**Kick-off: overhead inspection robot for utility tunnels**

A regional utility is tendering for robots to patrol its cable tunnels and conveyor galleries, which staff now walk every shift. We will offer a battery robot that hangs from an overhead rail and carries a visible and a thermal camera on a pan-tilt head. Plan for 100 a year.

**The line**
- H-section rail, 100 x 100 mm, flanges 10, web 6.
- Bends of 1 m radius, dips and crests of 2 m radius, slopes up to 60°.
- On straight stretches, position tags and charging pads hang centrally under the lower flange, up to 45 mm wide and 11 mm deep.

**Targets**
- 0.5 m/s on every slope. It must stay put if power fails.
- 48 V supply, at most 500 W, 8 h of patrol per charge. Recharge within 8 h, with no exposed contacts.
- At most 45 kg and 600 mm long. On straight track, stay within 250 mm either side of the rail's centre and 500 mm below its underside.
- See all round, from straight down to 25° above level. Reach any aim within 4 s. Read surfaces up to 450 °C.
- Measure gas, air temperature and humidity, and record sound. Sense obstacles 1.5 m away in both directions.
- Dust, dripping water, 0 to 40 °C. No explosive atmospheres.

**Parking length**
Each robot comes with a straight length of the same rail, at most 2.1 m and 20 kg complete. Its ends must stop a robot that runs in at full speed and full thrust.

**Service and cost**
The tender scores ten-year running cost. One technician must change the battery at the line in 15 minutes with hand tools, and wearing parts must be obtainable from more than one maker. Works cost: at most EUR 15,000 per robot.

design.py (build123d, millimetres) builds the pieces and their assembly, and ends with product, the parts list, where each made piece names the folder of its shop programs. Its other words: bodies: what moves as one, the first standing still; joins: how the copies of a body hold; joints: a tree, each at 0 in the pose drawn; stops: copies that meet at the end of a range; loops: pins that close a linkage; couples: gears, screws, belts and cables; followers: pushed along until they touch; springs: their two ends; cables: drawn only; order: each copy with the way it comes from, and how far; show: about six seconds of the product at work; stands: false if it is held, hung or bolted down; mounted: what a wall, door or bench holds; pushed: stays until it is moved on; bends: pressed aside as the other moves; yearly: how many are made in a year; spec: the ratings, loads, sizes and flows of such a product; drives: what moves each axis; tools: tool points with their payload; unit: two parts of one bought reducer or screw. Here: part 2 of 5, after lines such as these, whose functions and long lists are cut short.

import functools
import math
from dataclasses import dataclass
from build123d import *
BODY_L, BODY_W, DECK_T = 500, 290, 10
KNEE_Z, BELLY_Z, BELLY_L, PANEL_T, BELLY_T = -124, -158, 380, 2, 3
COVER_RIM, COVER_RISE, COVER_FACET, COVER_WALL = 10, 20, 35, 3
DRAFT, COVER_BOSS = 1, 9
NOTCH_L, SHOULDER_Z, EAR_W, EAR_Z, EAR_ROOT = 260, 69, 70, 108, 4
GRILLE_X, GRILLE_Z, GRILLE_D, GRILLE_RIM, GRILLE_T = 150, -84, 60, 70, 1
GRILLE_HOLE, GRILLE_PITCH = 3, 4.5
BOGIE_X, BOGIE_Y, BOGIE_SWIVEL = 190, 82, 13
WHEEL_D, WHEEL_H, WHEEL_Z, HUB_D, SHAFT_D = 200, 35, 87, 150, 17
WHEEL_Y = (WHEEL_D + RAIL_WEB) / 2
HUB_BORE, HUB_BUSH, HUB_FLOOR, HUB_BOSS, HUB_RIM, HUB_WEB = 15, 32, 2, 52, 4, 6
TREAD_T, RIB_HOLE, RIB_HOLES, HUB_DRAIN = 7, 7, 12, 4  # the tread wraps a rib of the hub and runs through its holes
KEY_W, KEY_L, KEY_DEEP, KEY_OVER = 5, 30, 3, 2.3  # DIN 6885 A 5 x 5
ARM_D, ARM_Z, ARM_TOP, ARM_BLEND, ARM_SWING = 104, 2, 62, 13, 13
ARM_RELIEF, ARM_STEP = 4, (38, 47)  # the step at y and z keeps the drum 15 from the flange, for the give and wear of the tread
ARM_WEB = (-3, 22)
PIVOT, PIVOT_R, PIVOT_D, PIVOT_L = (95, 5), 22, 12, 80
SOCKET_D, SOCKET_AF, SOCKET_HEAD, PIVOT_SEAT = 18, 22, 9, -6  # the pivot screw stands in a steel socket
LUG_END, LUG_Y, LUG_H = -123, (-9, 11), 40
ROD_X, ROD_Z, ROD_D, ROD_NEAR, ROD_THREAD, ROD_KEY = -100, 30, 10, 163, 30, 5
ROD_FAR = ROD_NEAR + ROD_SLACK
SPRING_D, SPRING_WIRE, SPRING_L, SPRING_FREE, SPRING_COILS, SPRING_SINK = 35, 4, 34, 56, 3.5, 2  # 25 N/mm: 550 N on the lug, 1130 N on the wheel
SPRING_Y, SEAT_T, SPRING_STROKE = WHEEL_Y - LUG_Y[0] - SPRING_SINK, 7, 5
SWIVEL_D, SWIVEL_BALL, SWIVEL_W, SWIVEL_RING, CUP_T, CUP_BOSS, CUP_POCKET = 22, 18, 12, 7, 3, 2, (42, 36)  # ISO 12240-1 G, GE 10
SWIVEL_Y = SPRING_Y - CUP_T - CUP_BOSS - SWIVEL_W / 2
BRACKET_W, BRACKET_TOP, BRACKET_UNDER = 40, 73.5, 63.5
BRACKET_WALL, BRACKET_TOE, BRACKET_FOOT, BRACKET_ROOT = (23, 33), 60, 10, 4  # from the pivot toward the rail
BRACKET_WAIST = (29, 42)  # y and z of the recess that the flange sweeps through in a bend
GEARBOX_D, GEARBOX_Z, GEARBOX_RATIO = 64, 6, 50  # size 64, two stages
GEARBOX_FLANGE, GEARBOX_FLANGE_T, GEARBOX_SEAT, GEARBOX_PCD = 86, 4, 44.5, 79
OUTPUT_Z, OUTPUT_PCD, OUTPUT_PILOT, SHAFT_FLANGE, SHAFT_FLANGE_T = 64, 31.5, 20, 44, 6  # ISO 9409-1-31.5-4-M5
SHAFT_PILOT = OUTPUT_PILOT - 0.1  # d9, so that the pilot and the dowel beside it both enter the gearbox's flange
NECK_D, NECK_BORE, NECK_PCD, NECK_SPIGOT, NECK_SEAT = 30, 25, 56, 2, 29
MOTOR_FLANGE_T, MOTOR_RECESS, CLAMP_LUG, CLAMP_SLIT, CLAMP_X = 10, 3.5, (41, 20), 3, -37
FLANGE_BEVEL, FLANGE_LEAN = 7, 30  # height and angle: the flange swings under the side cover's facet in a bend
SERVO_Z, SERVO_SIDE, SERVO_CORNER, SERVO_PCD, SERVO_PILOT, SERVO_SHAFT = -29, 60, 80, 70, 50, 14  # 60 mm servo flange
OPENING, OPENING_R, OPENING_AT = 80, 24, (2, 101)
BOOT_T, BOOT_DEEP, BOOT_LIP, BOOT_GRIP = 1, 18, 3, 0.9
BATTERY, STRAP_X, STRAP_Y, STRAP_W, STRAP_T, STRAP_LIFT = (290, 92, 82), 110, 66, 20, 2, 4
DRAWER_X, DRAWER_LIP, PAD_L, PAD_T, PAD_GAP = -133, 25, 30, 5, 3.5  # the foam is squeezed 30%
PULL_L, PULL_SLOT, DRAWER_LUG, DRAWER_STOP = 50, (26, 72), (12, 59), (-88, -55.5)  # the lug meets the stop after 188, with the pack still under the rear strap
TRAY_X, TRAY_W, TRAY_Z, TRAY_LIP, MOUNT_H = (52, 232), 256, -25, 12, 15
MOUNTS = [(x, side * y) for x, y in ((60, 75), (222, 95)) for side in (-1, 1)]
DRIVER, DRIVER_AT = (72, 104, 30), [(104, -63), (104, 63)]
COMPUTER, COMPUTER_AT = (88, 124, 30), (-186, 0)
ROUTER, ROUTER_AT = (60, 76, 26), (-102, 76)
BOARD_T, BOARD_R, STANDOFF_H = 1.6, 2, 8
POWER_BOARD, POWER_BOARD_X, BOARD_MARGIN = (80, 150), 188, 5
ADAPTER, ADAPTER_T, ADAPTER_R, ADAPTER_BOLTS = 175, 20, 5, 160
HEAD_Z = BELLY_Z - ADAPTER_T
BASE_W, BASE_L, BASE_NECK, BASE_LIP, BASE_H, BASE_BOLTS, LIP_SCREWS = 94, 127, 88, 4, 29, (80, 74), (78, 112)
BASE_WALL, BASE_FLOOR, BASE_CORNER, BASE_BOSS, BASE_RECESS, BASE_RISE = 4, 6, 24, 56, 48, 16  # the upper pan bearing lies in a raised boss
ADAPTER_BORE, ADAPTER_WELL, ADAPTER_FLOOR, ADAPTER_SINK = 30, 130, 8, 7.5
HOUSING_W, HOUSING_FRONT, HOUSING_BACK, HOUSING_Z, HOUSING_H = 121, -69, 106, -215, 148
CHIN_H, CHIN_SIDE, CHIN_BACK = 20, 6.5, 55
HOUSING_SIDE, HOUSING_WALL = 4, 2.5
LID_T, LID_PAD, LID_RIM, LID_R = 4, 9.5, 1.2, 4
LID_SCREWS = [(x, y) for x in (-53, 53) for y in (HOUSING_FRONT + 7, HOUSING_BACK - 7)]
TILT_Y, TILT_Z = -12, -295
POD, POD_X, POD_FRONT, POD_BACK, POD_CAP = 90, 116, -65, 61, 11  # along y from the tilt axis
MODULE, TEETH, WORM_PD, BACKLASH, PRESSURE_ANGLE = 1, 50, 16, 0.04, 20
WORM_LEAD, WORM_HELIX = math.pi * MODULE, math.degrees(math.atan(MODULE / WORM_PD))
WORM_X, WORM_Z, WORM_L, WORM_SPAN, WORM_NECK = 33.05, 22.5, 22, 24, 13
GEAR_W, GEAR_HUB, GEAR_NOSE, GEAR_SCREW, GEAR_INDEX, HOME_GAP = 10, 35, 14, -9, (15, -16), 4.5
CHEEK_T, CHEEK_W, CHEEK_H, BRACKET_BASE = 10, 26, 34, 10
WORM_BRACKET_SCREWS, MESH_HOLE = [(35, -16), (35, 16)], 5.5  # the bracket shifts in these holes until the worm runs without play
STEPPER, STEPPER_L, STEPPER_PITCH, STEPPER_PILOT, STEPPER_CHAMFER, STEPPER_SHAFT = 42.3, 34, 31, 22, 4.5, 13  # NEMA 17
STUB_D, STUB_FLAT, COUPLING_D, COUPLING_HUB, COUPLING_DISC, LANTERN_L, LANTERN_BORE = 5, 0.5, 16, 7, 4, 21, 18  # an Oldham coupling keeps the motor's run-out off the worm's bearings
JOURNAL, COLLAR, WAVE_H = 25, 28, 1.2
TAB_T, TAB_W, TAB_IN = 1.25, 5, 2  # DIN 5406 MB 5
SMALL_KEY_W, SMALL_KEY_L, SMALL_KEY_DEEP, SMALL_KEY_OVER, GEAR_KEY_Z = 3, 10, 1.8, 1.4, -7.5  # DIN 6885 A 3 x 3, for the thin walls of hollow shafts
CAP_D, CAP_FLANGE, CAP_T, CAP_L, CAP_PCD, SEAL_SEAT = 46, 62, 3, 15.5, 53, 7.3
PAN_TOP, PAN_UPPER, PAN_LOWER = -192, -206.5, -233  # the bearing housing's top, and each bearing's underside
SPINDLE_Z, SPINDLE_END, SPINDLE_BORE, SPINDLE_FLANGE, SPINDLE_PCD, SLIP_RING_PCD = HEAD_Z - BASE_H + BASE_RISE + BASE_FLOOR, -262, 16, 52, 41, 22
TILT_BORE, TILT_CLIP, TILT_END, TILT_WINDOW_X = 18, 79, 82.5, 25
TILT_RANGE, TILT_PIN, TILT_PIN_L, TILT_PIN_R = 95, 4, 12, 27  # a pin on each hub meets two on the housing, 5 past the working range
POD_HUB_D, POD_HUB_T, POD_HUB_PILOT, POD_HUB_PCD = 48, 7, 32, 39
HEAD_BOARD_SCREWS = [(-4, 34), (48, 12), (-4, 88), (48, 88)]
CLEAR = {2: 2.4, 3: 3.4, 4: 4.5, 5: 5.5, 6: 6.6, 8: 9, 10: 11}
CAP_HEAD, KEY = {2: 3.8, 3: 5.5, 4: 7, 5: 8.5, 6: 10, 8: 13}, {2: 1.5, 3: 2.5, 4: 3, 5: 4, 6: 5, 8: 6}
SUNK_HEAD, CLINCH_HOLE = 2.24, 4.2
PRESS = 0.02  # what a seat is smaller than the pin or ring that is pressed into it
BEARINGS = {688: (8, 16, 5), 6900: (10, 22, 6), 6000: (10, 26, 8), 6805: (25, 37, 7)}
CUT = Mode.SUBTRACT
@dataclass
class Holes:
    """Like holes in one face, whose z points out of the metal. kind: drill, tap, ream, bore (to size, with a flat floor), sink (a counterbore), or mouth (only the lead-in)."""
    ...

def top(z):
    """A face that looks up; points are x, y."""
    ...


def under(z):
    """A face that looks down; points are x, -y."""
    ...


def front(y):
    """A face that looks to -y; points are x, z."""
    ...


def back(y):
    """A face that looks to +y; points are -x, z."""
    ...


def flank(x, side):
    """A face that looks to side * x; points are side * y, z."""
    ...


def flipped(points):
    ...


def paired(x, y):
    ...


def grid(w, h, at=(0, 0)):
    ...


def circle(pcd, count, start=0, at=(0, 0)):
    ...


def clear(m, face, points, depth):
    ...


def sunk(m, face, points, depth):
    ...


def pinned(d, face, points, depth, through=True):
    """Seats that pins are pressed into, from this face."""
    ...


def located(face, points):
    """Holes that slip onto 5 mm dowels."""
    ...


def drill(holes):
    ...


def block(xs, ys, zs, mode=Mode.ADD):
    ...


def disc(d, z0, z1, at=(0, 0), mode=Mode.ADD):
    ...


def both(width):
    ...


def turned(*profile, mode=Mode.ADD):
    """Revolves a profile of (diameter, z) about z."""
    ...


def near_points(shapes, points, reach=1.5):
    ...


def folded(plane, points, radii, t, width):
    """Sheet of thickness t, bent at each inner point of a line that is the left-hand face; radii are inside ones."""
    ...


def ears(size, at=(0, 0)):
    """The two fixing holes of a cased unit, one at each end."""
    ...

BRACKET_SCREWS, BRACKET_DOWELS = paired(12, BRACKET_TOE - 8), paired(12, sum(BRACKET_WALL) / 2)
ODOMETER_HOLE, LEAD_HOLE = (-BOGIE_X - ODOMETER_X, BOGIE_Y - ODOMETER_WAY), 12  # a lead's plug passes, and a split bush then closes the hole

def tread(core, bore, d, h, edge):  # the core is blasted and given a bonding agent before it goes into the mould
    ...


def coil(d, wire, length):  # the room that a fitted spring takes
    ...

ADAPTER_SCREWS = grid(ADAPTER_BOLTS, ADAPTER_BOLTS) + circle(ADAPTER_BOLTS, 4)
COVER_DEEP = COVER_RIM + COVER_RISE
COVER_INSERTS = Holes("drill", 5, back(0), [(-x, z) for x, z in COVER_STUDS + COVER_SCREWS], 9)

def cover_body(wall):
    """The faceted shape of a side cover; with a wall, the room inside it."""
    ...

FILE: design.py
def cover_room():
    plain, spread = cover_body(COVER_WALL), COVER_DEEP * math.tan(math.radians(DRAFT))
    with BuildPart(mode=Mode.PRIVATE) as boss:  # cored down to the wall
        turned((4.8, 0), (COVER_BOSS, 0), (COVER_BOSS + 2 * spread, -COVER_DEEP), (4, -COVER_DEEP))
    with BuildPart() as room:
        add(plain)
        with Locations(*COVER_INSERTS.seats()):
            add(boss.part, mode=CUT)
        for side in (-1, 1):  # webs shut the box off from the legs
            with BuildSketch(Plane.YZ.offset(side * BODY_L / 2)):
                with Locations((0, -DECK_T - COVER_WALL / 2)):
                    Polygon((0, -0.7), (0, 0.7), (-COVER_DEEP, 0.7 + spread), (-COVER_DEEP, -0.7 - spread), align=None)
            extrude(amount=side * ((NOTCH_L - BODY_L) / 2 - COVER_FACET), mode=CUT)
    return room.part


def cover_outside():
    plain = cover_body(0)
    with BuildPart() as outside:
        add(plain)
        with BuildSketch(Plane.XZ):  # blends at the foot of each ear
            with Locations(*paired(BOGIE_X, SHOULDER_Z + EAR_ROOT)):
                Rectangle(EAR_W + 2 * EAR_ROOT, EAR_ROOT + 1, align=(Align.CENTER, Align.MAX))
                with Locations(*paired(EAR_W / 2 + EAR_ROOT, 0)):
                    Circle(EAR_ROOT, mode=CUT)
        extrude(amount=COVER_RIM, taper=DRAFT)
    return outside.part


@functools.cache
def make_side_cover():
    outside, room = cover_outside(), cover_room()
    with BuildPart() as cover:
        add(outside)
        add(room, mode=CUT)
        with Locations(front(-COVER_DEEP)):
            for x in (-GRILLE_X, GRILLE_X):
                disc(GRILLE_D, 0, -COVER_WALL, (x, GRILLE_Z), CUT)
                disc(GRILLE_RIM + 0.6, GRILLE_T - COVER_WALL, -COVER_WALL - 0.5, (x, GRILLE_Z), CUT)
        drill([COVER_INSERTS])
    return cover.part


GRILLE_ROWS = range(-int(GRILLE_D / GRILLE_PITCH), int(GRILLE_D / GRILLE_PITCH) + 1)
GRILLE_HOLES = [p for j in GRILLE_ROWS for i in GRILLE_ROWS if math.hypot(*(p := ((i + j % 2 / 2) * GRILLE_PITCH, j * GRILLE_PITCH * math.sqrt(0.75)))) < (GRILLE_D - GRILLE_HOLE) / 2 + 0.5]


@functools.cache
def make_grille():
    with BuildPart() as grille:
        with BuildSketch():
            Circle(GRILLE_RIM / 2)
            with Locations(*GRILLE_HOLES):
                Circle(GRILLE_HOLE / 2, mode=CUT)
        extrude(amount=GRILLE_T)
    return grille.part


# ---------------------------------------------------------------- trays

STRAP_FOOT = STRAP_Y + 8
PAN_END = BATTERY[0] / 2 + 2
PAN_LINE = [(-PAN_END - PULL_L, DRAWER_LIP), (-PAN_END, DRAWER_LIP), (-PAN_END, STRAP_T), (PAN_END, STRAP_T), (PAN_END, DRAWER_LIP)]
HOOP_H, STRAP_SOLE = STRAP_T + BATTERY[2] + PAD_GAP, STRAP_LIFT + STRAP_T
STRAP_LINE = [(-STRAP_FOOT, STRAP_SOLE), (-BATTERY[1] / 2 - 3, STRAP_SOLE), (-BATTERY[1] / 2 - 3, HOOP_H + STRAP_T), (BATTERY[1] / 2 + 3, HOOP_H + STRAP_T),
              (BATTERY[1] / 2 + 3, STRAP_SOLE), (STRAP_FOOT, STRAP_SOLE)]
DRAWER_SCREWS = clear(4, top(STRAP_T), [(DRAWER_X, y) for y in both(2 * STRAP_Y)], STRAP_T)


def make_battery_tray():  # a drawer: with the rear panel off, the pack's two plugs drawn and two screws out, it is pulled to its stop; with the thumb screw out, its lug passes under the strap
    with BuildPart() as tray:
        folded(Plane.XZ, PAN_LINE, [STRAP_T] * 3, STRAP_T, BATTERY[1])
        with BuildSketch():
            with Locations((DRAWER_X, 0)):
                RectangleRounded(STRAP_W, 2 * STRAP_FOOT, 3)
            with Locations((STRAP_X, 0)):
                RectangleRounded(*DRAWER_LUG, 1, align=(Align.CENTER, Align.MAX))
        extrude(amount=STRAP_T)
        with BuildSketch(top(DRAWER_LIP)):
            with Locations((-PAN_END - PULL_L / 2, 0)):
                RectangleRounded(*PULL_SLOT, 10)
        extrude(amount=-STRAP_T, mode=CUT)
        drill([DRAWER_SCREWS])
    return tray.part


@functools.cache
def make_battery_strap():
    with BuildPart() as strap:
        folded(Plane.YZ, STRAP_LINE, [STRAP_T] * 4, STRAP_T, STRAP_W)
        drill([clear(4, top(STRAP_SOLE), [(0, -STRAP_Y), (0, STRAP_Y)], STRAP_T)])
    return strap.part


TRAY_LINE = [(PANEL_T - TRAY_W / 2, TRAY_LIP), (PANEL_T - TRAY_W / 2, 0), (TRAY_W / 2 - PANEL_T, 0), (TRAY_W / 2 - PANEL_T, TRAY_LIP)]
POWER_BOARD_SCREWS = grid(POWER_BOARD[0] - 2 * BOARD_MARGIN, POWER_BOARD[1] - 2 * BOARD_MARGIN)
DRIVER_SCREWS = [p for at in DRIVER_AT for p in ears(DRIVER, at)]
FRONT_TRAY_HOLES = [clear(4, top(0), MOUNTS, PANEL_T),
                    Holes("drill", CLINCH_HOLE, top(0), DRIVER_SCREWS + [(POWER_BOARD_X + x, y) for x, y in POWER_BOARD_SCREWS], PANEL_T, True)]
REAR_TRAY_HOLES = [clear(4, top(0), [(-x, y) for x, y in MOUNTS], PANEL_T), Holes("drill", LEAD_HOLE, top(0), [ODOMETER_HOLE], PANEL_T, True),
                   Holes("drill", CLINCH_HOLE, top(0), ears(COMPUTER, COMPUTER_AT) + ears(ROUTER, ROUTER_AT), PANEL_T, True)]


def tray(side, holes):
    with BuildPart() as sheet:
        folded(Plane.YZ.offset(side * sum(TRAY_X) / 2), TRAY_LINE, [PANEL_T] * 2, PANEL_T, TRAY_X[1] - TRAY_X[0])
        drill(holes)
    return sheet.part


def make_front_tray(holes=FRONT_TRAY_HOLES):
    return tray(1, holes)


def make_rear_tray(holes=REAR_TRAY_HOLES):
    return tray(-1, holes)


def bare_board(size, screws):
    with BuildPart() as board:
        with BuildSketch():
            RectangleRounded(*size, BOARD_R)
            with Locations(*screws):
                Circle(1.6, mode=CUT)
        extrude(amount=BOARD_T)
    return board.part


def make_power_board():
    return bare_board(POWER_BOARD, POWER_BOARD_SCREWS)


# ---------------------------------------------------------------- drive

GEARBOX_SCREWS = circle(GEARBOX_PCD, 6)
LUG_FLOOR = SPRING_SINK + SPRING_Y - SWIVEL_Y - SWIVEL_RING / 2  # depth of the pocket in which the spring's cup rocks


def arm_holes(side):
    pivot, floor = (PIVOT[0], side * PIVOT[1]), LUG_Y[0] + LUG_FLOOR
    face, rod = (front if side > 0 else back)(side * floor), [(side * ROD_X, ROD_Z)]
    return [Holes("bore", GEARBOX_FLANGE + 1, under(ARM_Z), [(0, 0)], GEARBOX_SEAT - ARM_Z, mouth=GEARBOX_FLANGE + 2),
            Holes("bore", GEARBOX_D, under(GEARBOX_SEAT), [(0, 0)], ARM_TOP - GEARBOX_SEAT, True, GEARBOX_D + 1),
            Holes("ream", PIVOT_D + 2, under(ARM_Z), flipped([pivot]), ARM_TOP - ARM_Z, True, PIVOT_D + 2.8),
            Holes("mouth", PIVOT_D + 2, top(ARM_TOP), [pivot], 8, mouth=PIVOT_D + 2.8),
            Holes("tap", 4, top(ARM_TOP), GEARBOX_SCREWS, ARM_TOP - GEARBOX_SEAT, True),
            Holes("drill", SWIVEL_BALL + 1, face, rod, LUG_Y[1] - floor, True),
            Holes("bore", SWIVEL_D - PRESS, face, rod, SWIVEL_RING, mouth=SWIVEL_D + 0.6)]


def swing_arm(side, holes):
    """side: 1 for the arm on the near side of the rail, -1 for its mirror image."""
    web, lug = [side * y for y in ARM_WEB], [side * y for y in LUG_Y]
    on_drum = lambda ys, way: [(way * math.sqrt(ARM_D**2 / 4 - max(abs(y), abs(y + side * ARM_RELIEF)) ** 2), y) for y in ys]
    with BuildSketch(mode=Mode.PRIVATE) as drum:
        Circle(ARM_D / 2)
        with Locations((0, -side * ARM_RELIEF)):
            Circle(ARM_D / 2, mode=Mode.INTERSECT)
    with BuildPart() as arm:
        with BuildSketch(top(ARM_Z)) as plan:
            add(drum.sketch)
            with Locations((0, sum(web) / 2)):
                Rectangle(PIVOT[0], ARM_WEB[1] - ARM_WEB[0], align=(Align.MIN, Align.CENTER))
            with Locations((PIVOT[0], side * PIVOT[1])):
                Circle(PIVOT_R)
            on_boss = [(PIVOT[0] - math.sqrt(PIVOT_R**2 - (y - PIVOT[1]) ** 2), side * y) for y in ARM_WEB]
            fillet(near_points(plan.vertices(), on_drum(web, 1)), ARM_BLEND)
            fillet(near_points(plan.vertices(), on_boss), 8.5)
        extrude(amount=ARM_TOP - ARM_Z)
        block(both(ARM_D), (side * ARM_STEP[0], side * ARM_D), (ARM_STEP[1], ARM_TOP), CUT)
        chamfer(arm.faces().sort_by(Axis.Z)[-1].edges(), 1)
        with BuildSketch(top(ROD_Z - LUG_H / 2)) as ear:
            add(drum.sketch)
            with Locations((0, sum(lug) / 2)):
                Rectangle(-LUG_END, LUG_Y[1] - LUG_Y[0], align=(Align.MAX, Align.CENTER))
            fillet(near_points(ear.vertices(), on_drum(lug, -1)), 9)
        extrude(amount=LUG_H)
        with BuildSketch(front(lug[0])):
            with Locations((ROD_X, ROD_Z)):
                SlotOverall(*CUP_POCKET)
        extrude(amount=-side * LUG_FLOOR, mode=CUT)
        drill(holes)
    return arm.part


def make_near_arm(holes=arm_holes(1)):
    return swing_arm(1, holes)


def make_far_arm(holes=arm_holes(-1)):
    return swing_arm(-1, holes)


BRACKET_FEET = clear(8, top(BRACKET_FOOT), BRACKET_SCREWS, BRACKET_FOOT)
BRACKET_HOLES = [BRACKET_FEET, located(under(0), flipped(BRACKET_DOWELS)), Holes("ream", PIVOT_D, top(BRACKET_TOP), [(0, 0)], BRACKET_TOP - BRACKET_UNDER, True, PIVOT_D + 0.8)]


@functools.cache
def make_pivot_bracket(holes=BRACKET_HOLES):
    with BuildPart() as bracket:
        block(both(BRACKET_W), BRACKET_WALL, (0, BRACKET_TOP))
        block(both(BRACKET_W), (BRACKET_WALL[0], BRACKET_TOE), (0, BRACKET_FOOT))
        block(both(BRACKET_W), (-14, BRACKET_WALL[1]), (BRACKET_UNDER, BRACKET_TOP))
        edges = bracket.edges().filter_by(Axis.X)
        fillet(edges.sort_by_distance((0, BRACKET_WALL[1], BRACKET_FOOT))[0], BRACKET_ROOT)
        fillet(bracket.edges().filter_by(Axis.Z).group_by(Axis.Y)[0], 12)
        with BuildSketch(Plane.YZ):
            with Locations(BRACKET_WAIST):
                RectangleRounded(BRACKET_TOE, BRACKET_TOP, BRACKET_ROOT, align=(Align.MIN, Align.MIN))
        extrude(amount=BRACKET_W, both=True, mode=CUT)
        drill(holes)
    return bracket.part


SOCKET_FOOT, SOCKET_TOP = -DECK_T - SOCKET_HEAD, ARM_Z - 1
SOCKET_THREAD = Holes("tap", 10, under(SOCKET_FOOT), [(0, 0)], PIVOT_SEAT - SOCKET_FOOT, True)
SOCKET_PROFILE = [(PIVOT_D, PIVOT_SEAT), (PIVOT_D, SOCKET_TOP - 0.4), (PIVOT_D + 0.8, SOCKET_TOP), (SOCKET_D - 0.6, SOCKET_TOP), (SOCKET_D + 2 * PRESS, SOCKET_TOP - 0.8),
                  (SOCKET_D + 2 * PRESS, -DECK_T), (0, -DECK_T), (0, PIVOT_SEAT)]


@functools.cache
def make_pivot_socket():  # pressed into the deck from below
    with BuildPart() as socket:
        hexagon(SOCKET_AF, SOCKET_FOOT, -DECK_T)
        turned(*SOCKET_PROFILE)
        drill([SOCKET_THREAD])
    return socket.part


NECK_END, NECK_SHOULDER, NECK_TOP, NECK_RIM = SERVO_Z + MOTOR_RECESS, SERVO_Z + MOTOR_FLANGE_T, GEARBOX_Z + NECK_SPIGOT, GEARBOX_D + 4
NECK_LOCK_Z = (NECK_END + NECK_SHOULDER) / 2
NECK_FLANGE = sunk(4, under(ARM_Z), circle(NECK_PCD, 4), GEARBOX_Z - ARM_Z)
NECK_HOLES = [NECK_FLANGE, Holes("drill", 3.1, flank(NECK_SEAT / 2, 1), [(0, NECK_LOCK_Z)], (NECK_SEAT - NECK_BORE) / 2 + 0.5, True)]
NECK_PROFILE = [(NECK_BORE, NECK_END), (NECK_SEAT - 1.5, NECK_END), (NECK_SEAT - 0.02, NECK_END + 0.75), (NECK_SEAT - 0.02, NECK_SHOULDER), (NECK_D, NECK_SHOULDER), (NECK_D, ARM_Z),
                (NECK_RIM, ARM_Z), (NECK_RIM, GEARBOX_Z), (NECK_D - 0.04, GEARBOX_Z), (NECK_D - 0.04, NECK_TOP - 0.5), (NECK_D - 1.04, NECK_TOP), (NECK_BORE, NECK_TOP)]


@functools.cache
def make_motor_neck():  # its bare, chamfered end slips through the boot as the drive is lowered into the deck
    with BuildPart() as neck:
        turned(*NECK_PROFILE)
        drill(NECK_HOLES)
    return neck.part


FLANGE_BEVEL_W = FLANGE_BEVEL * math.tan(math.radians(FLANGE_LEAN))
FLANGE_MOTOR = Holes("tap", 5, under(SERVO_Z), circle(SERVO_PCD, 4, 45), MOTOR_FLANGE_T, True)
FLANGE_BORES = [Holes("bore", SERVO_PILOT + 0.05, under(SERVO_Z), [(0, 0)], MOTOR_RECESS, mouth=SERVO_PILOT + 1.05), Holes("bore", NECK_SEAT, under(NECK_END), [(0, 0)], NECK_SHOULDER - NECK_END, True), FLANGE_MOTOR]
CLAMP_AT, CLAMP_JAW, LOCK_CLEAR = [(CLAMP_X, SERVO_Z + MOTOR_FLANGE_T / 2)], (CLAMP_LUG[1] - CLAMP_SLIT) / 2, 7
FLANGE_CLAMP, FLANGE_LOCK = clear(3, front(-CLAMP_LUG[1] / 2), CLAMP_AT, CLAMP_JAW), Holes("drill", CLEAR[3], flank(SERVO_SIDE / 2, 1), [(0, NECK_LOCK_Z)], LOCK_CLEAR)
FLANGE_CROSS = [FLANGE_CLAMP, Holes("tap", 3, front(CLAMP_SLIT / 2), CLAMP_AT, CLAMP_JAW, True),
                FLANGE_LOCK, Holes("tap", 3, flank(SERVO_SIDE / 2 - LOCK_CLEAR, 1), FLANGE_LOCK.points, (SERVO_SIDE - NECK_SEAT) / 2 - LOCK_CLEAR + 0.2, True)]


@functools.cache
def make_motor_flange(holes=FLANGE_BORES + FLANGE_CROSS):  # it is clamped on the neck under the boot; a second screw enters the neck's wall, so that it can neither turn nor drop
    with BuildPart() as flange:
        with BuildSketch(top(SERVO_Z)) as plan:
            Rectangle(SERVO_SIDE, SERVO_SIDE)
            Circle(SERVO_CORNER / 2, mode=Mode.INTERSECT)
            Rectangle(*CLAMP_LUG, align=(Align.MAX, Align.CENTER))
            fillet(near_points(plan.vertices(), [(-SERVO_SIDE / 2, y) for y in both(CLAMP_LUG[1])]), 3.5)
            with Locations((-NECK_SEAT / 4, 0)):
                Rectangle(CLAMP_LUG[0], CLAMP_SLIT, align=(Align.MAX, Align.CENTER), mode=CUT)
        extrude(amount=MOTOR_FLANGE_T)
        with BuildSketch(Plane.YZ):
            with Locations((SERVO_SIDE / 2, NECK_SHOULDER)):
                Polygon((0, 0), (-FLANGE_BEVEL_W, 0), (0, -FLANGE_BEVEL), align=None)
            mirror(about=Plane.YZ)
        extrude(amount=SERVO_SIDE / 2, both=True, mode=CUT)
        drill(holes)
    return flange.part


BOOT_NECK, BOOT_COLLAR, BOOT_FLARE = (-OPENING_AT[0], OPENING_AT[1] - WHEEL_Y), -2, 3.5


def boot_cup(wall):
    """The boot's outer wall, about the middle of the deck's opening; with a wall, the room inside it."""
    with BuildPart() as cup:
        for z, taper in ((ARM_Z - 1, 0), (-DECK_T - 2, 0), (wall - BOOT_DEEP, 2)):
            with BuildSketch(top(z)):
                RectangleRounded(*[OPENING - 2 * (wall + taper)] * 2, OPENING_R - wall - taper)
        loft(ruled=True)
    return cup.part


def boot_core(wall):
    """The room for the motor's neck; with a wall, the boot's collar round it."""
    d = NECK_D - BOOT_GRIP + 2 * wall
    with BuildPart() as core:
        turned((0, -BOOT_DEEP), (d + BOOT_FLARE, -BOOT_DEEP), (d, BOOT_COLLAR), (d, ARM_Z - 1), (0, ARM_Z - 1))
    return core.part


@functools.cache
def make_motor_boot():  # a rolling diaphragm: its rim buttons into the deck, and its collar is stretched onto the neck
    cup, room, collar, core = boot_cup(0), boot_cup(BOOT_T), boot_core(BOOT_T), boot_core(0)
    with BuildPart() as boot:
        add(cup)
        for z, lip in ((0, BOOT_LIP), (-DECK_T - 1, BOOT_LIP / 3)):
            with BuildSketch(top(z)):
                RectangleRounded(*[OPENING + 2 * lip] * 2, OPENING_R + lip)
            extrude(amount=1)
        add(room, mode=CUT)
        with Locations(BOOT_NECK):
            add(collar)
            add(core, mode=CUT)
    return boot.part


SHAFT_FACE, SHAFT_SEAT, SHAFT_END = OUTPUT_Z + SHAFT_FLANGE_T, WHEEL_Z + HUB_FLOOR, WHEEL_Z + WHEEL_H - 1
KEY_Z = (SHAFT_SEAT + SHAFT_END) / 2
SHAFT_SCREWS = sunk(5, top(SHAFT_FACE), circle(OUTPUT_PCD, 4, 45), SHAFT_FLANGE_T)
SHAFT_DOWEL = pinned(5, top(SHAFT_FACE), circle(OUTPUT_PCD, 1), SHAFT_FLANGE_T)
SHAFT_THREAD = Holes("tap", 5, top(SHAFT_END), [(0, 0)], 14)
SHAFT_PROFILE = [(0, OUTPUT_Z - 2), (OUTPUT_PILOT - 1, OUTPUT_Z - 2), (SHAFT_PILOT, OUTPUT_Z - 1.5), (SHAFT_PILOT, OUTPUT_Z), (SHAFT_FLANGE, OUTPUT_Z),
                 (SHAFT_FLANGE, SHAFT_FACE), (SHAFT_D + 3, SHAFT_FACE), (SHAFT_D + 1, SHAFT_FACE + 1), (SHAFT_D, SHAFT_FACE + 3), (SHAFT_D, SHAFT_SEAT),
                 (HUB_BORE - 0.02, SHAFT_SEAT), (HUB_BORE - 0.02, SHAFT_END - 0.5), (HUB_BORE - 1, SHAFT_END), (0, SHAFT_END)]


def keyway(d, deep, width, length, z, side=1):
    """A closed keyway along z, in the side of a shaft that looks to side * x."""
    with BuildSketch(flank(side * (d / 2 - deep), side), mode=Mode.PRIVATE) as slot:
        with Locations((0, z)):
            SlotOverall(length, width, rotation=90)
    extrude(slot.sketch, deep, mode=CUT)


@functools.cache
def make_wheel_shaft():
    with BuildPart() as shaft:
        turned(*SHAFT_PROFILE)
        keyway(HUB_BORE, KEY_DEEP, KEY_W, KEY_L, KEY_Z)
        drill([SHAFT_SCREWS, SHAFT_DOWEL, SHAFT_THREAD])
    return shaft.part


RIB_D = WHEEL_D - 2 * TREAD_T
HUB_PROFILE = [(SHAFT_D + 3, 0), (HUB_D, 0), (HUB_D, TREAD_T), (RIB_D, TREAD_T), (RIB_D, WHEEL_H - TREAD_T), (HUB_D, WHEEL_H - TREAD_T), (HUB_D, WHEEL_H),
               (HUB_BUSH + 1, WHEEL_H), (HUB_BUSH, WHEEL_H - 0.5), (HUB_BUSH, HUB_FLOOR), (SHAFT_D + 3, HUB_FLOOR)]
HUB_HOLES = [Holes("drill", RIB_HOLE, top(WHEEL_H - TREAD_T), circle((HUB_D + RIB_D) / 2, RIB_HOLES), WHEEL_H - 2 * TREAD_T, True),
             Holes("drill", HUB_DRAIN, top(HUB_WEB), [(0, HUB_D / 2 - HUB_RIM - HUB_DRAIN)], HUB_WEB, True)]


@functools.cache
def make_wheel_hub(holes=HUB_HOLES):
    with BuildPart() as hub:
        turned(*HUB_PROFILE)
        with BuildSketch(top(HUB_WEB)):
            Circle(HUB_D / 2 - HUB_RIM)
            Circle(HUB_BOSS / 2, mode=CUT)
        extrude(amount=WHEEL_H, mode=CUT)
        drill(holes)
    return hub.part


BUSH_D = HUB_BUSH + 3 * PRESS
BUSH_PROFILE = [(HUB_BORE + 0.6, HUB_FLOOR), (HUB_BUSH - 1, HUB_FLOOR), (BUSH_D, HUB_FLOOR + 1.5), (BUSH_D, WHEEL_H), (HUB_BORE, WHEEL_H), (HUB_BORE, HUB_FLOOR + 0.3)]


@functools.cache
def make_hub_bush():  # it takes the key, and is clamped between the shaft's shoulder and the washer
    with BuildPart() as bush:
        turned(*BUSH_PROFILE)
        block((0, HUB_BORE / 2 + KEY_OVER), both(KEY_W), (0, WHEEL_H), CUT)
    return bush.part


@functools.cache
def make_wheel_tread():
    return tread(make_wheel_hub(), HUB_D, WHEEL_D, WHEEL_H, 1)


WASHER_D, WASHER_T = 28, 4
WASHER_PROFILE = [(CLEAR[5], 0), (WASHER_D, 0), (WASHER_D, WASHER_T - 1), (WASHER_D - 2, WASHER_T), (CLEAR[5], WASHER_T)]


@functools.cache
def make_wheel_washer():
    with BuildPart() as washer:
        turned(*WASHER_PROFILE)
    return washer.part


ROD_SOCKET = 6
ROD_HOLES = [Holes("drill", ROD_KEY, face, [(0, 0)], ROD_SOCKET + 2) for face in (top(ROD_NEAR), under(-ROD_FAR))]


def make_tie_rod():  # a key in either end holds it against the lock nuts
    with BuildPart() as rod:
        disc(ROD_D, -ROD_FAR, ROD_NEAR)
        chamfer(rod.edges().filter_by(GeomType.CIRCLE), 1)
        drill(ROD_HOLES)
        for hole in ROD_HOLES:
            with BuildSketch(hole.face):
                RegularPolygon(ROD_KEY / 2, 6, major_radius=False)
            extrude(amount=-ROD_SOCKET, mode=CUT)
    return rod.part


@functools.cache
def make_spring():
    return coil(SPRING_D, SPRING_WIRE, SPRING_L)


SEAT_SPIGOT = SPRING_D - 2 * SPRING_WIRE - 1
SEAT_PROFILE = [(10.5, -4), (SEAT_SPIGOT - 2, -4), (SEAT_SPIGOT, -3), (SEAT_SPIGOT, 0), (SPRING_D, 0), (SPRING_D, SEAT_T - 0.5), (SPRING_D - 1, SEAT_T), (10.5, SEAT_T)]


@functools.cache
def make_spring_seat():
    with BuildPart() as seat:
        turned(*SEAT_PROFILE)
    return seat.part


CUP_PROFILE = [(10.2, 4), (SEAT_SPIGOT - 2, 4), (SEAT_SPIGOT, 3), (SEAT_SPIGOT, 0), (SPRING_D, 0), (SPRING_D, -CUP_T), (14, -CUP_T), (14, -CUP_T - CUP_BOSS), (10.2, -CUP_T - CUP_BOSS)]


@functools.cache
def make_spring_cup():  # it bears on the ball in the lug, so the spring stays square to the rod as the arm swings
    with BuildPart() as cup:
        turned(*CUP_PROFILE)
    return cup.part


# ---------------------------------------------------------------- head

ADAPTER_HEAD = clear(6, top(ADAPTER_FLOOR), grid(*BASE_BOLTS), ADAPTER_FLOOR)
ADAPTER_FIXING = clear(4, under(ADAPTER_SINK), ADAPTER_SCREWS, ADAPTER_T - ADAPTER_SINK)  # head and adapter come off from below; each screw is panned to the head's front
ADAPTER_HOLES = [ADAPTER_HEAD, Holes("tap", 4, under(0), grid(*LIP_SCREWS), 7.5), Holes("sink", CAP_HEAD[4] + 0.5, under(0), ADAPTER_SCREWS, ADAPTER_SINK), ADAPTER_FIXING]


def make_adapter(holes=ADAPTER_HOLES):
    with BuildPart() as plate:
        with BuildSketch():
            RectangleRounded(ADAPTER, ADAPTER, ADAPTER_R)
            Circle(ADAPTER_BORE / 2, mode=CUT)
        extrude(amount=ADAPTER_T)
        disc(ADAPTER_WELL, ADAPTER_FLOOR, ADAPTER_T, mode=CUT)  # room for the plugs and screw heads
        drill(holes)
    return plate.part


BASE_SEAT = SPINDLE_Z - HEAD_Z
BASE_LIPS = sunk(4, under(-BASE_LIP), grid(*LIP_SCREWS), BASE_LIP)  # a driver reaches each when the head is panned to bring it beside the housing
BASE_HOLES = [BASE_LIPS,
              Holes("tap", 6, top(0), grid(*BASE_BOLTS), 14),
              Holes("bore", BASE_RECESS, under(-BASE_H), [(0, 0)], BASE_RISE),
              Holes("bore", COLLAR, top(BASE_SEAT), [(0, 0)], BASE_FLOOR, True, COLLAR + 0.8),
              Holes("tap", 4, top(BASE_SEAT), circle(SPINDLE_PCD, 4, 45), BASE_FLOOR, True),
              Holes("drill", 5, top(BASE_FLOOR - BASE_H), [(-x, y) for x, y in WORM_BRACKET_SCREWS], BASE_FLOOR, True)]  # drains, 20 below the slip ring's flange

def make_head_base(holes=BASE_HOLES):
    with BuildPart() as base:
        block(both(BASE_W), both(BASE_L), (-BASE_LIP, 0))
        block(both(BASE_W), both(BASE_NECK), (-BASE_H, 0))
        with BuildSketch():
            RectangleRounded(BASE_W - 2 * BASE_WALL, BASE_NECK - 2 * BASE_WALL, BASE_CORNER)
        extrude(amount=BASE_FLOOR - BASE_H, mode=CUT)
        disc(BASE_BOSS, -BASE_H, BASE_SEAT)
        drill(holes)
    return base.part


PAN_GEAR_Z = PAN_LOWER - GEAR_NOSE
PAN_NUT_Z, PAN_KEY_Z = PAN_GEAR_Z - GEAR_W / 2, PAN_GEAR_Z - GEAR_KEY_Z
SPINDLE_TOP, SPINDLE_THREAD, SPINDLE_D = SPINDLE_Z + 4, PAN_NUT_Z + 2.5, JOURNAL - 0.01  # h5: the rings stand still under their load, and slide on
SPINDLE_SCREWS = sunk(4, top(SPINDLE_TOP), circle(SPINDLE_PCD, 4, 45), SPINDLE_TOP - SPINDLE_Z)
SPINDLE_HOLES = [SPINDLE_SCREWS, Holes("tap", 2, top(SPINDLE_TOP), circle(SLIP_RING_PCD, 2), 6)]
SPINDLE_PROFILE = [(SPINDLE_BORE, SPINDLE_END), (SPINDLE_D - 2, SPINDLE_END), (SPINDLE_D, SPINDLE_END + 1), (SPINDLE_D, PAN_UPPER + 7), (COLLAR - 0.6, PAN_UPPER + 7),
                   (COLLAR - 0.02, PAN_UPPER + 7.8), (COLLAR - 0.02, SPINDLE_Z), (SPINDLE_FLANGE, SPINDLE_Z), (SPINDLE_FLANGE, SPINDLE_TOP), (SPINDLE_BORE, SPINDLE_TOP)]
PAN_KEYWAY = (2 * (PAN_KEY_Z + SMALL_KEY_L / 2 - SPINDLE_END), SPINDLE_END)  # length and middle: it runs out at the end, and the tab washer shuts the key in
TAB_SLOT = (TAB_IN + 0.25, TAB_W + 0.1, 2 * (PAN_NUT_Z - SPINDLE_END) + TAB_W + 1, SPINDLE_END)  # depth, width, length and middle


def make_pan_spindle():
    with BuildPart() as spindle:
        turned(*SPINDLE_PROFILE)
        keyway(JOURNAL, SMALL_KEY_DEEP, SMALL_KEY_W, *PAN_KEYWAY)
        keyway(JOURNAL, *TAB_SLOT)
        drill(SPINDLE_HOLES)
    return spindle.part


SPACER_BORE, SPACER_D, SPACER_L = JOURNAL + 0.1, COLLAR + 0.5, PAN_UPPER - PAN_LOWER - BEARINGS[6805][2] - 0.03


def make_pan_spacer():  # 0.03 shorter than the housing's ledge, so that the ring nut takes the play out of both bearings
    with BuildPart() as spacer:
        disc(SPACER_D, 0, SPACER_L)
        disc(SPACER_BORE, 0, SPACER_L, mode=CUT)
    return spacer.part


SEAT = BEARINGS[6805][1] - PRESS
PAN_CAP_SCREWS = sunk(3, top(HOUSING_Z + CAP_T), circle(CAP_PCD, 4, 90), CAP_T)
PAN_CAP_PROFILE = [(37.6, PAN_LOWER), (CAP_D - 1, PAN_LOWER), (CAP_D - 0.04, PAN_LOWER + 0.5), (CAP_D - 0.04, HOUSING_Z), (CAP_FLANGE, HOUSING_Z), (CAP_FLANGE, HOUSING_Z + CAP_T), (CAP_D - 2, HOUSING_Z + CAP_T),
                   (CAP_D - 2, PAN_TOP), (40.6, PAN_TOP), (40, PAN_TOP - 0.6), (40, PAN_TOP - SEAL_SEAT), (SEAT, PAN_TOP - SEAL_SEAT), (SEAT, PAN_UPPER), (34, PAN_UPPER), (34, PAN_LOWER + 7), (SEAT, PAN_LOWER + 7), (SEAT, PAN_LOWER + 0.3)]


def make_pan_bearing_housing():
    with BuildPart() as cap:
        turned(*PAN_CAP_PROFILE)
        drill([PAN_CAP_SCREWS])
    return cap.part


TILT_CAP_SCREWS = sunk(3, top(CAP_T), circle(CAP_PCD, 3, 180), CAP_T)
TILT_PIN_TURN = TILT_RANGE + math.degrees(math.asin(TILT_PIN / TILT_PIN_R))
TILT_CAP_PINS = Holes("drill", TILT_PIN + 0.1, top(CAP_T), [circle(2 * TILT_PIN_R, 1, side * TILT_PIN_TURN)[0] for side in (-1, 1)], CAP_T, True)
TILT_CAP_PROFILE = [(37.6, CAP_T - CAP_L), (CAP_D - 1, CAP_T - CAP_L), (CAP_D - 0.04, CAP_T - CAP_L + 0.5), (CAP_D - 0.04, 0), (CAP_FLANGE, 0), (CAP_FLANGE, CAP_T), (40.6, CAP_T), (40, CAP_T - 0.6),
                    (40, CAP_T - SEAL_SEAT), (34, CAP_T - SEAL_SEAT), (34, CAP_T - CAP_L + 7), (SEAT, CAP_T - CAP_L + 7), (SEAT, CAP_T - CAP_L + 0.3)]


@functools.cache
def make_tilt_bearing_cap():
    with BuildPart() as cap:
        turned(*TILT_CAP_PROFILE)
        drill([TILT_CAP_SCREWS, TILT_CAP_PINS])
    return cap.part


LID_SIZE = (HOUSING_W - 2 * LID_RIM - 2, HOUSING_BACK - HOUSING_FRONT - 2 * LID_RIM)
HOUSING_MID = (HOUSING_FRONT + HOUSING_BACK) / 2
LID_FIXING = sunk(3, top(0), LID_SCREWS, LID_T)
LID_BRACKET = Holes("drill", MESH_HOLE, top(0), [(-x, y) for x, y in WORM_BRACKET_SCREWS], LID_PAD, True)
LID_HOLES = [LID_FIXING, LID_BRACKET, Holes("bore", CAP_D, top(0), [(0, 0)], LID_PAD, True, CAP_D + 0.6),
             Holes("tap", 3, top(0), PAN_CAP_SCREWS.points, LID_PAD, True), Holes("tap", 3, top(0), HEAD_BOARD_SCREWS, LID_T, True)]


def make_housing_lid(holes=LID_HOLES):
    with BuildPart() as lid:
        with BuildSketch():
            with Locations((0, HOUSING_MID)):
                RectangleRounded(LID_SIZE[0] - 0.4, LID_SIZE[1] - 0.4, LID_R)
        extrude(amount=-LID_T)
        with BuildSketch():  # a pad carries the bearing housing and the worm bracket
            with Locations((-10, -3)):
                RectangleRounded(82, 2 * (WORM_SPAN + CHEEK_T) - 4, 6)
        extrude(amount=-LID_PAD)
        drill(holes)
    return lid.part


AXIS_ON = lambda side: (side * TILT_Y, TILT_Z - HOUSING_Z)
HOUSING_BRACKET = Holes("drill", MESH_HOLE, flank(-HOUSING_W / 2, -1), [(AXIS_ON(-1)[0] - y, AXIS_ON(-1)[1] - x) for x, y in WORM_BRACKET_SCREWS], HOUSING_SIDE, True)
HOUSING_PINS = [pinned(TILT_PIN, flank(s * HOUSING_W / 2, s), [(AXIS_ON(s)[0] + y, AXIS_ON(s)[1] - x) for x, y in TILT_CAP_PINS.points], HOUSING_SIDE) for s in (-1, 1)]
HOUSING_HOLES = [HOUSING_BRACKET, *HOUSING_PINS, Holes("tap", 3, top(-LID_T), LID_SCREWS, 8),
                 *(Holes("bore", CAP_D, flank(s * HOUSING_W / 2, s), [AXIS_ON(s)], HOUSING_SIDE, True, CAP_D + 0.6) for s in (-1, 1)),
                 *(Holes("tap", 3, flank(s * HOUSING_W / 2, s), circle(CAP_PCD, 3, 90, AXIS_ON(s)), HOUSING_SIDE, True) for s in (-1, 1))]


def housing_body(side, wall):
    """The housing's shape; with walls, the room inside it."""
    x, knee, floor = HOUSING_W / 2 - side, CHIN_H - HOUSING_H, wall - HOUSING_H
    with BuildPart() as body:
        with BuildSketch(front(HOUSING_FRONT + wall)):
            Polygon((x, 0), (-x, 0), (-x, knee - wall), (CHIN_SIDE - x - wall / 2, floor), (x - CHIN_SIDE + wall / 2, floor), (x, knee - wall), align=None)
        extrude(amount=HOUSING_FRONT - HOUSING_BACK + 2 * wall)
        with BuildSketch(Plane.YZ):
            Polygon((HOUSING_BACK - CHIN_BACK - wall / 4, floor), (HOUSING_BACK, floor), (HOUSING_BACK, knee + wall), align=None)
        extrude(amount=x, both=True, mode=CUT)
    return body.part


def housing_room():
    plain = housing_body(HOUSING_SIDE, HOUSING_WALL)
    with BuildPart() as room:
        add(plain)
        fillet([edge for edge in room.edges() if edge.center().Z < -1], 1)
        with BuildSketch():  # corner columns for the lid's screws
            with Locations(*[(x + math.copysign(2, x), y + math.copysign(2, y)) for x, y in LID_SCREWS]):
                RectangleRounded(11, 11, 3.5)
        extrude(amount=-HOUSING_H, mode=CUT)
    return room.part


def make_head_housing(holes=HOUSING_HOLES):
    outside, room = housing_body(0, 0), housing_room()
    with BuildPart() as housing:
        add(outside)
        add(room, mode=CUT)
        with BuildSketch():  # seat of the lid
            with Locations((0, HOUSING_MID)):
                RectangleRounded(*LID_SIZE, LID_R)
        extrude(amount=-LID_T, mode=CUT)
        drill(holes)
    return housing.part


TILT_BEARING_X = HOUSING_W / 2 + CAP_T - CAP_L
TILT_GEAR_X = GEAR_NOSE - TILT_BEARING_X
POD_FACE = POD_X - POD / 2
POD_HUB_L = TILT_CLIP - POD_FACE
POD_KEY_X = POD_FACE - POD_HUB_T + 1 + SMALL_KEY_L / 2
TILT_KEYS, TILT_COLLAR = (-POD_KEY_X, TILT_GEAR_X + GEAR_KEY_Z, POD_KEY_X), (TILT_GEAR_X + GEAR_W / 2, TILT_BEARING_X - WAVE_H)
TILT_GROOVE_D, TILT_GROOVES = 23.9, [(side * TILT_CLIP, side * (TILT_CLIP + 1.3)) for side in (-1, 1)]  # DIN 471
TILT_WINDOW = Holes("drill", 14, back(COLLAR / 2), [(0, TILT_WINDOW_X)], COLLAR / 2, True)
TILT_PROFILE = [(TILT_BORE, -TILT_END), (JOURNAL - 1.2, -TILT_END), (JOURNAL - 0.02, 0.6 - TILT_END), (JOURNAL - 0.02, TILT_COLLAR[0]), (COLLAR, TILT_COLLAR[0]), (COLLAR, TILT_COLLAR[1]),
                (JOURNAL - 0.02, TILT_COLLAR[1]), (JOURNAL - 0.02, TILT_END - 0.6), (JOURNAL - 1.2, TILT_END), (TILT_BORE, TILT_END)]


def tilt_shaft_blank():
    with BuildPart() as blank:
        turned(*TILT_PROFILE)
        for z0, z1 in TILT_GROOVES:
            turned((TILT_GROOVE_D, z0), (JOURNAL, z0), (JOURNAL, z1), (TILT_GROOVE_D, z1), mode=CUT)
    return blank.part


def make_tilt_shaft():  # along z, with the keyways toward -x; a wave washer behind its collar takes up the end play
    blank = tilt_shaft_blank()
    with BuildPart() as shaft:
        add(blank)
        for z in TILT_KEYS:
            keyway(JOURNAL, SMALL_KEY_DEEP, SMALL_KEY_W, SMALL_KEY_L, z, -1)
        drill([TILT_WINDOW])
    return shaft.part


SMALL_KEY_TO, SMALL_KEY_TOP = JOURNAL / 2 + SMALL_KEY_OVER, JOURNAL / 2 - SMALL_KEY_DEEP + SMALL_KEY_W  # from the axis: the floor of a hub's keyway, and the key's back
POD_HUB_SCREWS = sunk(3, under(-POD_HUB_T), circle(POD_HUB_PCD, 4, 45), POD_HUB_T)
POD_HUB_SET = Holes("tap", 4, flank(-POD_HUB_D / 2, -1), [(0, -POD_HUB_T / 2)], (POD_HUB_D - JOURNAL) / 2 + 1, True)
POD_HUB_PIN = pinned(TILT_PIN, flank(POD_HUB_D / 2, 1), [(0, -POD_HUB_T / 2)], 6.5, False)
POD_HUB_PROFILE = [(JOURNAL + 0.8, -POD_HUB_T), (POD_HUB_D, -POD_HUB_T), (POD_HUB_D, 0), (POD_HUB_PILOT - 0.04, 0), (POD_HUB_PILOT - 0.04, POD_HUB_L - 0.5),
                   (POD_HUB_PILOT - 1, POD_HUB_L), (JOURNAL, POD_HUB_L), (JOURNAL, 0.4 - POD_HUB_T)]


@functools.cache
def make_pod_hub():  # a key drives it, a set screw on the key takes out the play, and a circlip keeps it on
    with BuildPart() as hub:
        turned(*POD_HUB_PROFILE)
        block((-SMALL_KEY_TO, 0), both(SMALL_KEY_W), (-POD_HUB_T, POD_HUB_L), CUT)
        drill([POD_HUB_SCREWS, POD_HUB_SET, POD_HUB_PIN])
    return hub.part


def involute_gear(phase):
    """The outline of the worm wheel, with a gap at the angle phase."""
    pitch_r = MODULE * TEETH / 2 / math.cos(math.radians(WORM_HELIX))
    base_r, root_r, tip_r = pitch_r * math.cos(math.radians(PRESSURE_ANGLE)), pitch_r - 1.25 * MODULE, pitch_r + MODULE
    involute = lambda r: math.tan(a := math.acos(base_r / r)) - a
    half = lambda r: (math.pi * MODULE - 2 * BACKLASH) / 4 / pitch_r + involute(pitch_r) - involute(r)
    spot = lambda r, a: (r * math.cos(a), r * math.sin(a))
    with BuildSketch(mode=Mode.PRIVATE) as gear:
        with BuildLine():
            for k in range(TEETH):
                mid, step = math.radians(phase) + (k + 0.5) * 2 * math.pi / TEETH, 2 * math.pi / TEETH
                for way in (-1, 1):
                    ThreePointArc(*[spot(r, mid + way * half(r)) for r in (root_r, pitch_r, tip_r)])
                Line(spot(tip_r, mid - half(tip_r)), spot(tip_r, mid + half(tip_r)))
                Line(spot(root_r, mid + half(root_r)), spot(root_r, mid + step - half(root_r)))
        make_face()
    return gear.sketch


GEAR_D = MODULE * (TEETH / math.cos(math.radians(WORM_HELIX)) + 2)
GEAR_HUB_PROFILE = [(0, -GEAR_NOSE), (28.6, -GEAR_NOSE), (28.6, 1 - GEAR_NOSE), (GEAR_HUB, 1 - GEAR_NOSE), (GEAR_HUB, -GEAR_W / 2), (0, -GEAR_W / 2)]
GEAR_SET = Holes("tap", 4, flank(-GEAR_HUB / 2, -1), [(0, GEAR_SCREW)], (GEAR_HUB - JOURNAL) / 2 + 1, True)
GEAR_MAGNET = Holes("drill", 2, top(GEAR_W / 2), [(-GEAR_INDEX[1], GEAR_INDEX[0])], 2)  # a quarter turn from the switch: tilt's home lies at one end of its range


@functools.cache
def make_worm_wheel():
    twist = math.degrees(GEAR_W * math.tan(math.radians(WORM_HELIX)) / (MODULE * TEETH / 2))
    low, high = Pos(0, 0, -GEAR_W / 2) * involute_gear(-twist / 2), Pos(0, 0, GEAR_W / 2) * involute_gear(twist / 2)
    with BuildPart() as wheel:
        loft([low, high], ruled=True)
        turned(*GEAR_HUB_PROFILE)
        disc(JOURNAL, -GEAR_NOSE, GEAR_W, mode=CUT)
        block((-SMALL_KEY_TO, 0), both(SMALL_KEY_W), (-GEAR_NOSE, GEAR_W), CUT)
        drill([GEAR_SET, GEAR_MAGNET])
    return wheel.part


WORM_D, WORM_ROOT = WORM_PD + 2 * MODULE, WORM_PD - 2.5 * MODULE
WORM_TIP = WORM_LEAD / 2 - 2.5 * MODULE * math.tan(math.radians(PRESSURE_ANGLE))
WORM_END, MOTOR_FACE = WORM_SPAN + BEARINGS[6900][2], WORM_SPAN + CHEEK_T
COUPLING_Z, COUPLING_L = MOTOR_FACE - 0.5, 2 * COUPLING_HUB + COUPLING_DISC
STUB_END = COUPLING_Z + COUPLING_HUB
WORM_PROFILE = [(0, -WORM_SPAN - 5), (7.2, -WORM_SPAN - 5), (8, -WORM_SPAN - 4.6), (8, -WORM_SPAN), (10, -WORM_SPAN), (10, -WORM_L / 2), (WORM_D, -WORM_L / 2), (WORM_D, WORM_L / 2), (WORM_NECK, WORM_L / 2),
                (WORM_NECK, WORM_SPAN), (10, WORM_SPAN), (10, WORM_END - 0.4), (9.2, WORM_END), (STUB_D - 0.01, WORM_END), (STUB_D - 0.01, STUB_END - 0.4), (STUB_D - 0.8, STUB_END), (0, STUB_END)]


def worm_blank():
    with BuildPart() as blank:
        turned(*WORM_PROFILE)
        block(both(STUB_D), (STUB_D / 2 - STUB_FLAT, STUB_D), (COUPLING_Z, STUB_END), CUT)
    return blank.part


@functools.cache
def make_worm():  # one start, right-handed
    flare, turns = (WORM_D / 2 + 0.5 - WORM_ROOT / 2) * math.tan(math.radians(PRESSURE_ANGLE)), int(WORM_L / 2 / WORM_LEAD) + 2
    with BuildPart(mode=Mode.PRIVATE) as groove:
        with BuildLine() as path:
            Helix(WORM_LEAD, WORM_LEAD, WORM_PD / 2)
        with BuildSketch(Plane.XZ):
            Polygon((WORM_ROOT / 2, -WORM_TIP / 2), (WORM_D / 2 + 0.5, -WORM_TIP / 2 - flare), (WORM_D / 2 + 0.5, WORM_TIP / 2 + flare), (WORM_ROOT / 2, WORM_TIP / 2), align=None)
        sweep(path=path.line, is_frenet=True)
    blank = worm_blank()
    with BuildPart() as worm:
        add(blank)
        for k in range(-turns, turns):
            with Locations((0, 0, (k + 0.5) * WORM_LEAD)):
                add(groove.part, mode=CUT)
    return worm.part


LANTERN_SPIGOT = (STEPPER_PILOT - 0.04, 2)
LANTERN_WINDOW = Holes("drill", 5, flank(-STEPPER / 2, -1), [(0, COUPLING_Z + COUPLING_L - COUPLING_HUB / 2 - MOTOR_FACE)], STEPPER / 2 - LANTERN_BORE / 4, True)  # for the key of the motor's hub
LANTERN_HOLES = [Holes("drill", LANTERN_BORE, top(LANTERN_L), [(0, 0)], LANTERN_L + LANTERN_SPIGOT[1], True), Holes("bore", STEPPER_PILOT, top(LANTERN_L), [(0, 0)], 2.5, mouth=STEPPER_PILOT + 0.6),
                 clear(3, top(LANTERN_L), grid(STEPPER_PITCH, STEPPER_PITCH), LANTERN_L)]


@functools.cache
def make_motor_lantern(holes=[*LANTERN_HOLES, LANTERN_WINDOW]):  # it houses the coupling, and its spigot holds the worm's shims
    with BuildPart() as lantern:
        stepper_length(0, LANTERN_L)
        disc(LANTERN_SPIGOT[0], -LANTERN_SPIGOT[1], 0)
        chamfer(lantern.edges().group_by(Axis.Z)[0], 0.3)
        drill(holes)
    return lantern.part


HOME_SCREW = (WORM_X, -WORM_SPAN - CHEEK_T / 2)
WORM_BRACKET_MOTOR = clear(3, back(MOTOR_FACE), grid(STEPPER_PITCH, STEPPER_PITCH, (-WORM_X, WORM_Z)), CHEEK_T)
WORM_BRACKET_HOLES = [WORM_BRACKET_MOTOR, Holes("bore", STEPPER_PILOT, back(MOTOR_FACE), [(-WORM_X, WORM_Z)], CHEEK_T, True, STEPPER_PILOT + 0.6),
                      Holes("bore", 16 - PRESS / 2, back(-WORM_SPAN), [(-WORM_X, WORM_Z)], 5), Holes("drill", 13, back(-WORM_SPAN), [(-WORM_X, WORM_Z)], CHEEK_T + 1, True),
                      Holes("tap", 4, under(0), flipped(WORM_BRACKET_SCREWS), BRACKET_BASE, True),
                      Holes("tap", 3, top(CHEEK_H), [(WORM_X - 9, HOME_SCREW[1] - 2.5)], 6)]


@functools.cache
def make_worm_bracket(holes=WORM_BRACKET_HOLES):
    xs = (WORM_X - CHEEK_W / 2, WORM_X + CHEEK_W / 2)
    with BuildPart() as bracket:
        block((WORM_X - 21, WORM_X + 21), (WORM_SPAN, MOTOR_FACE), (0, WORM_Z + 21))
        chamfer(bracket.edges().filter_by(Axis.Y), STEPPER_CHAMFER)
        block((xs[0] + 4, xs[1] - 1.5), both(2 * WORM_SPAN), (0, BRACKET_BASE))
        block((xs[0], xs[1] - 1.5), (-MOTOR_FACE - 1, -WORM_SPAN), (0, CHEEK_H))
        drill(holes)
    return bracket.part
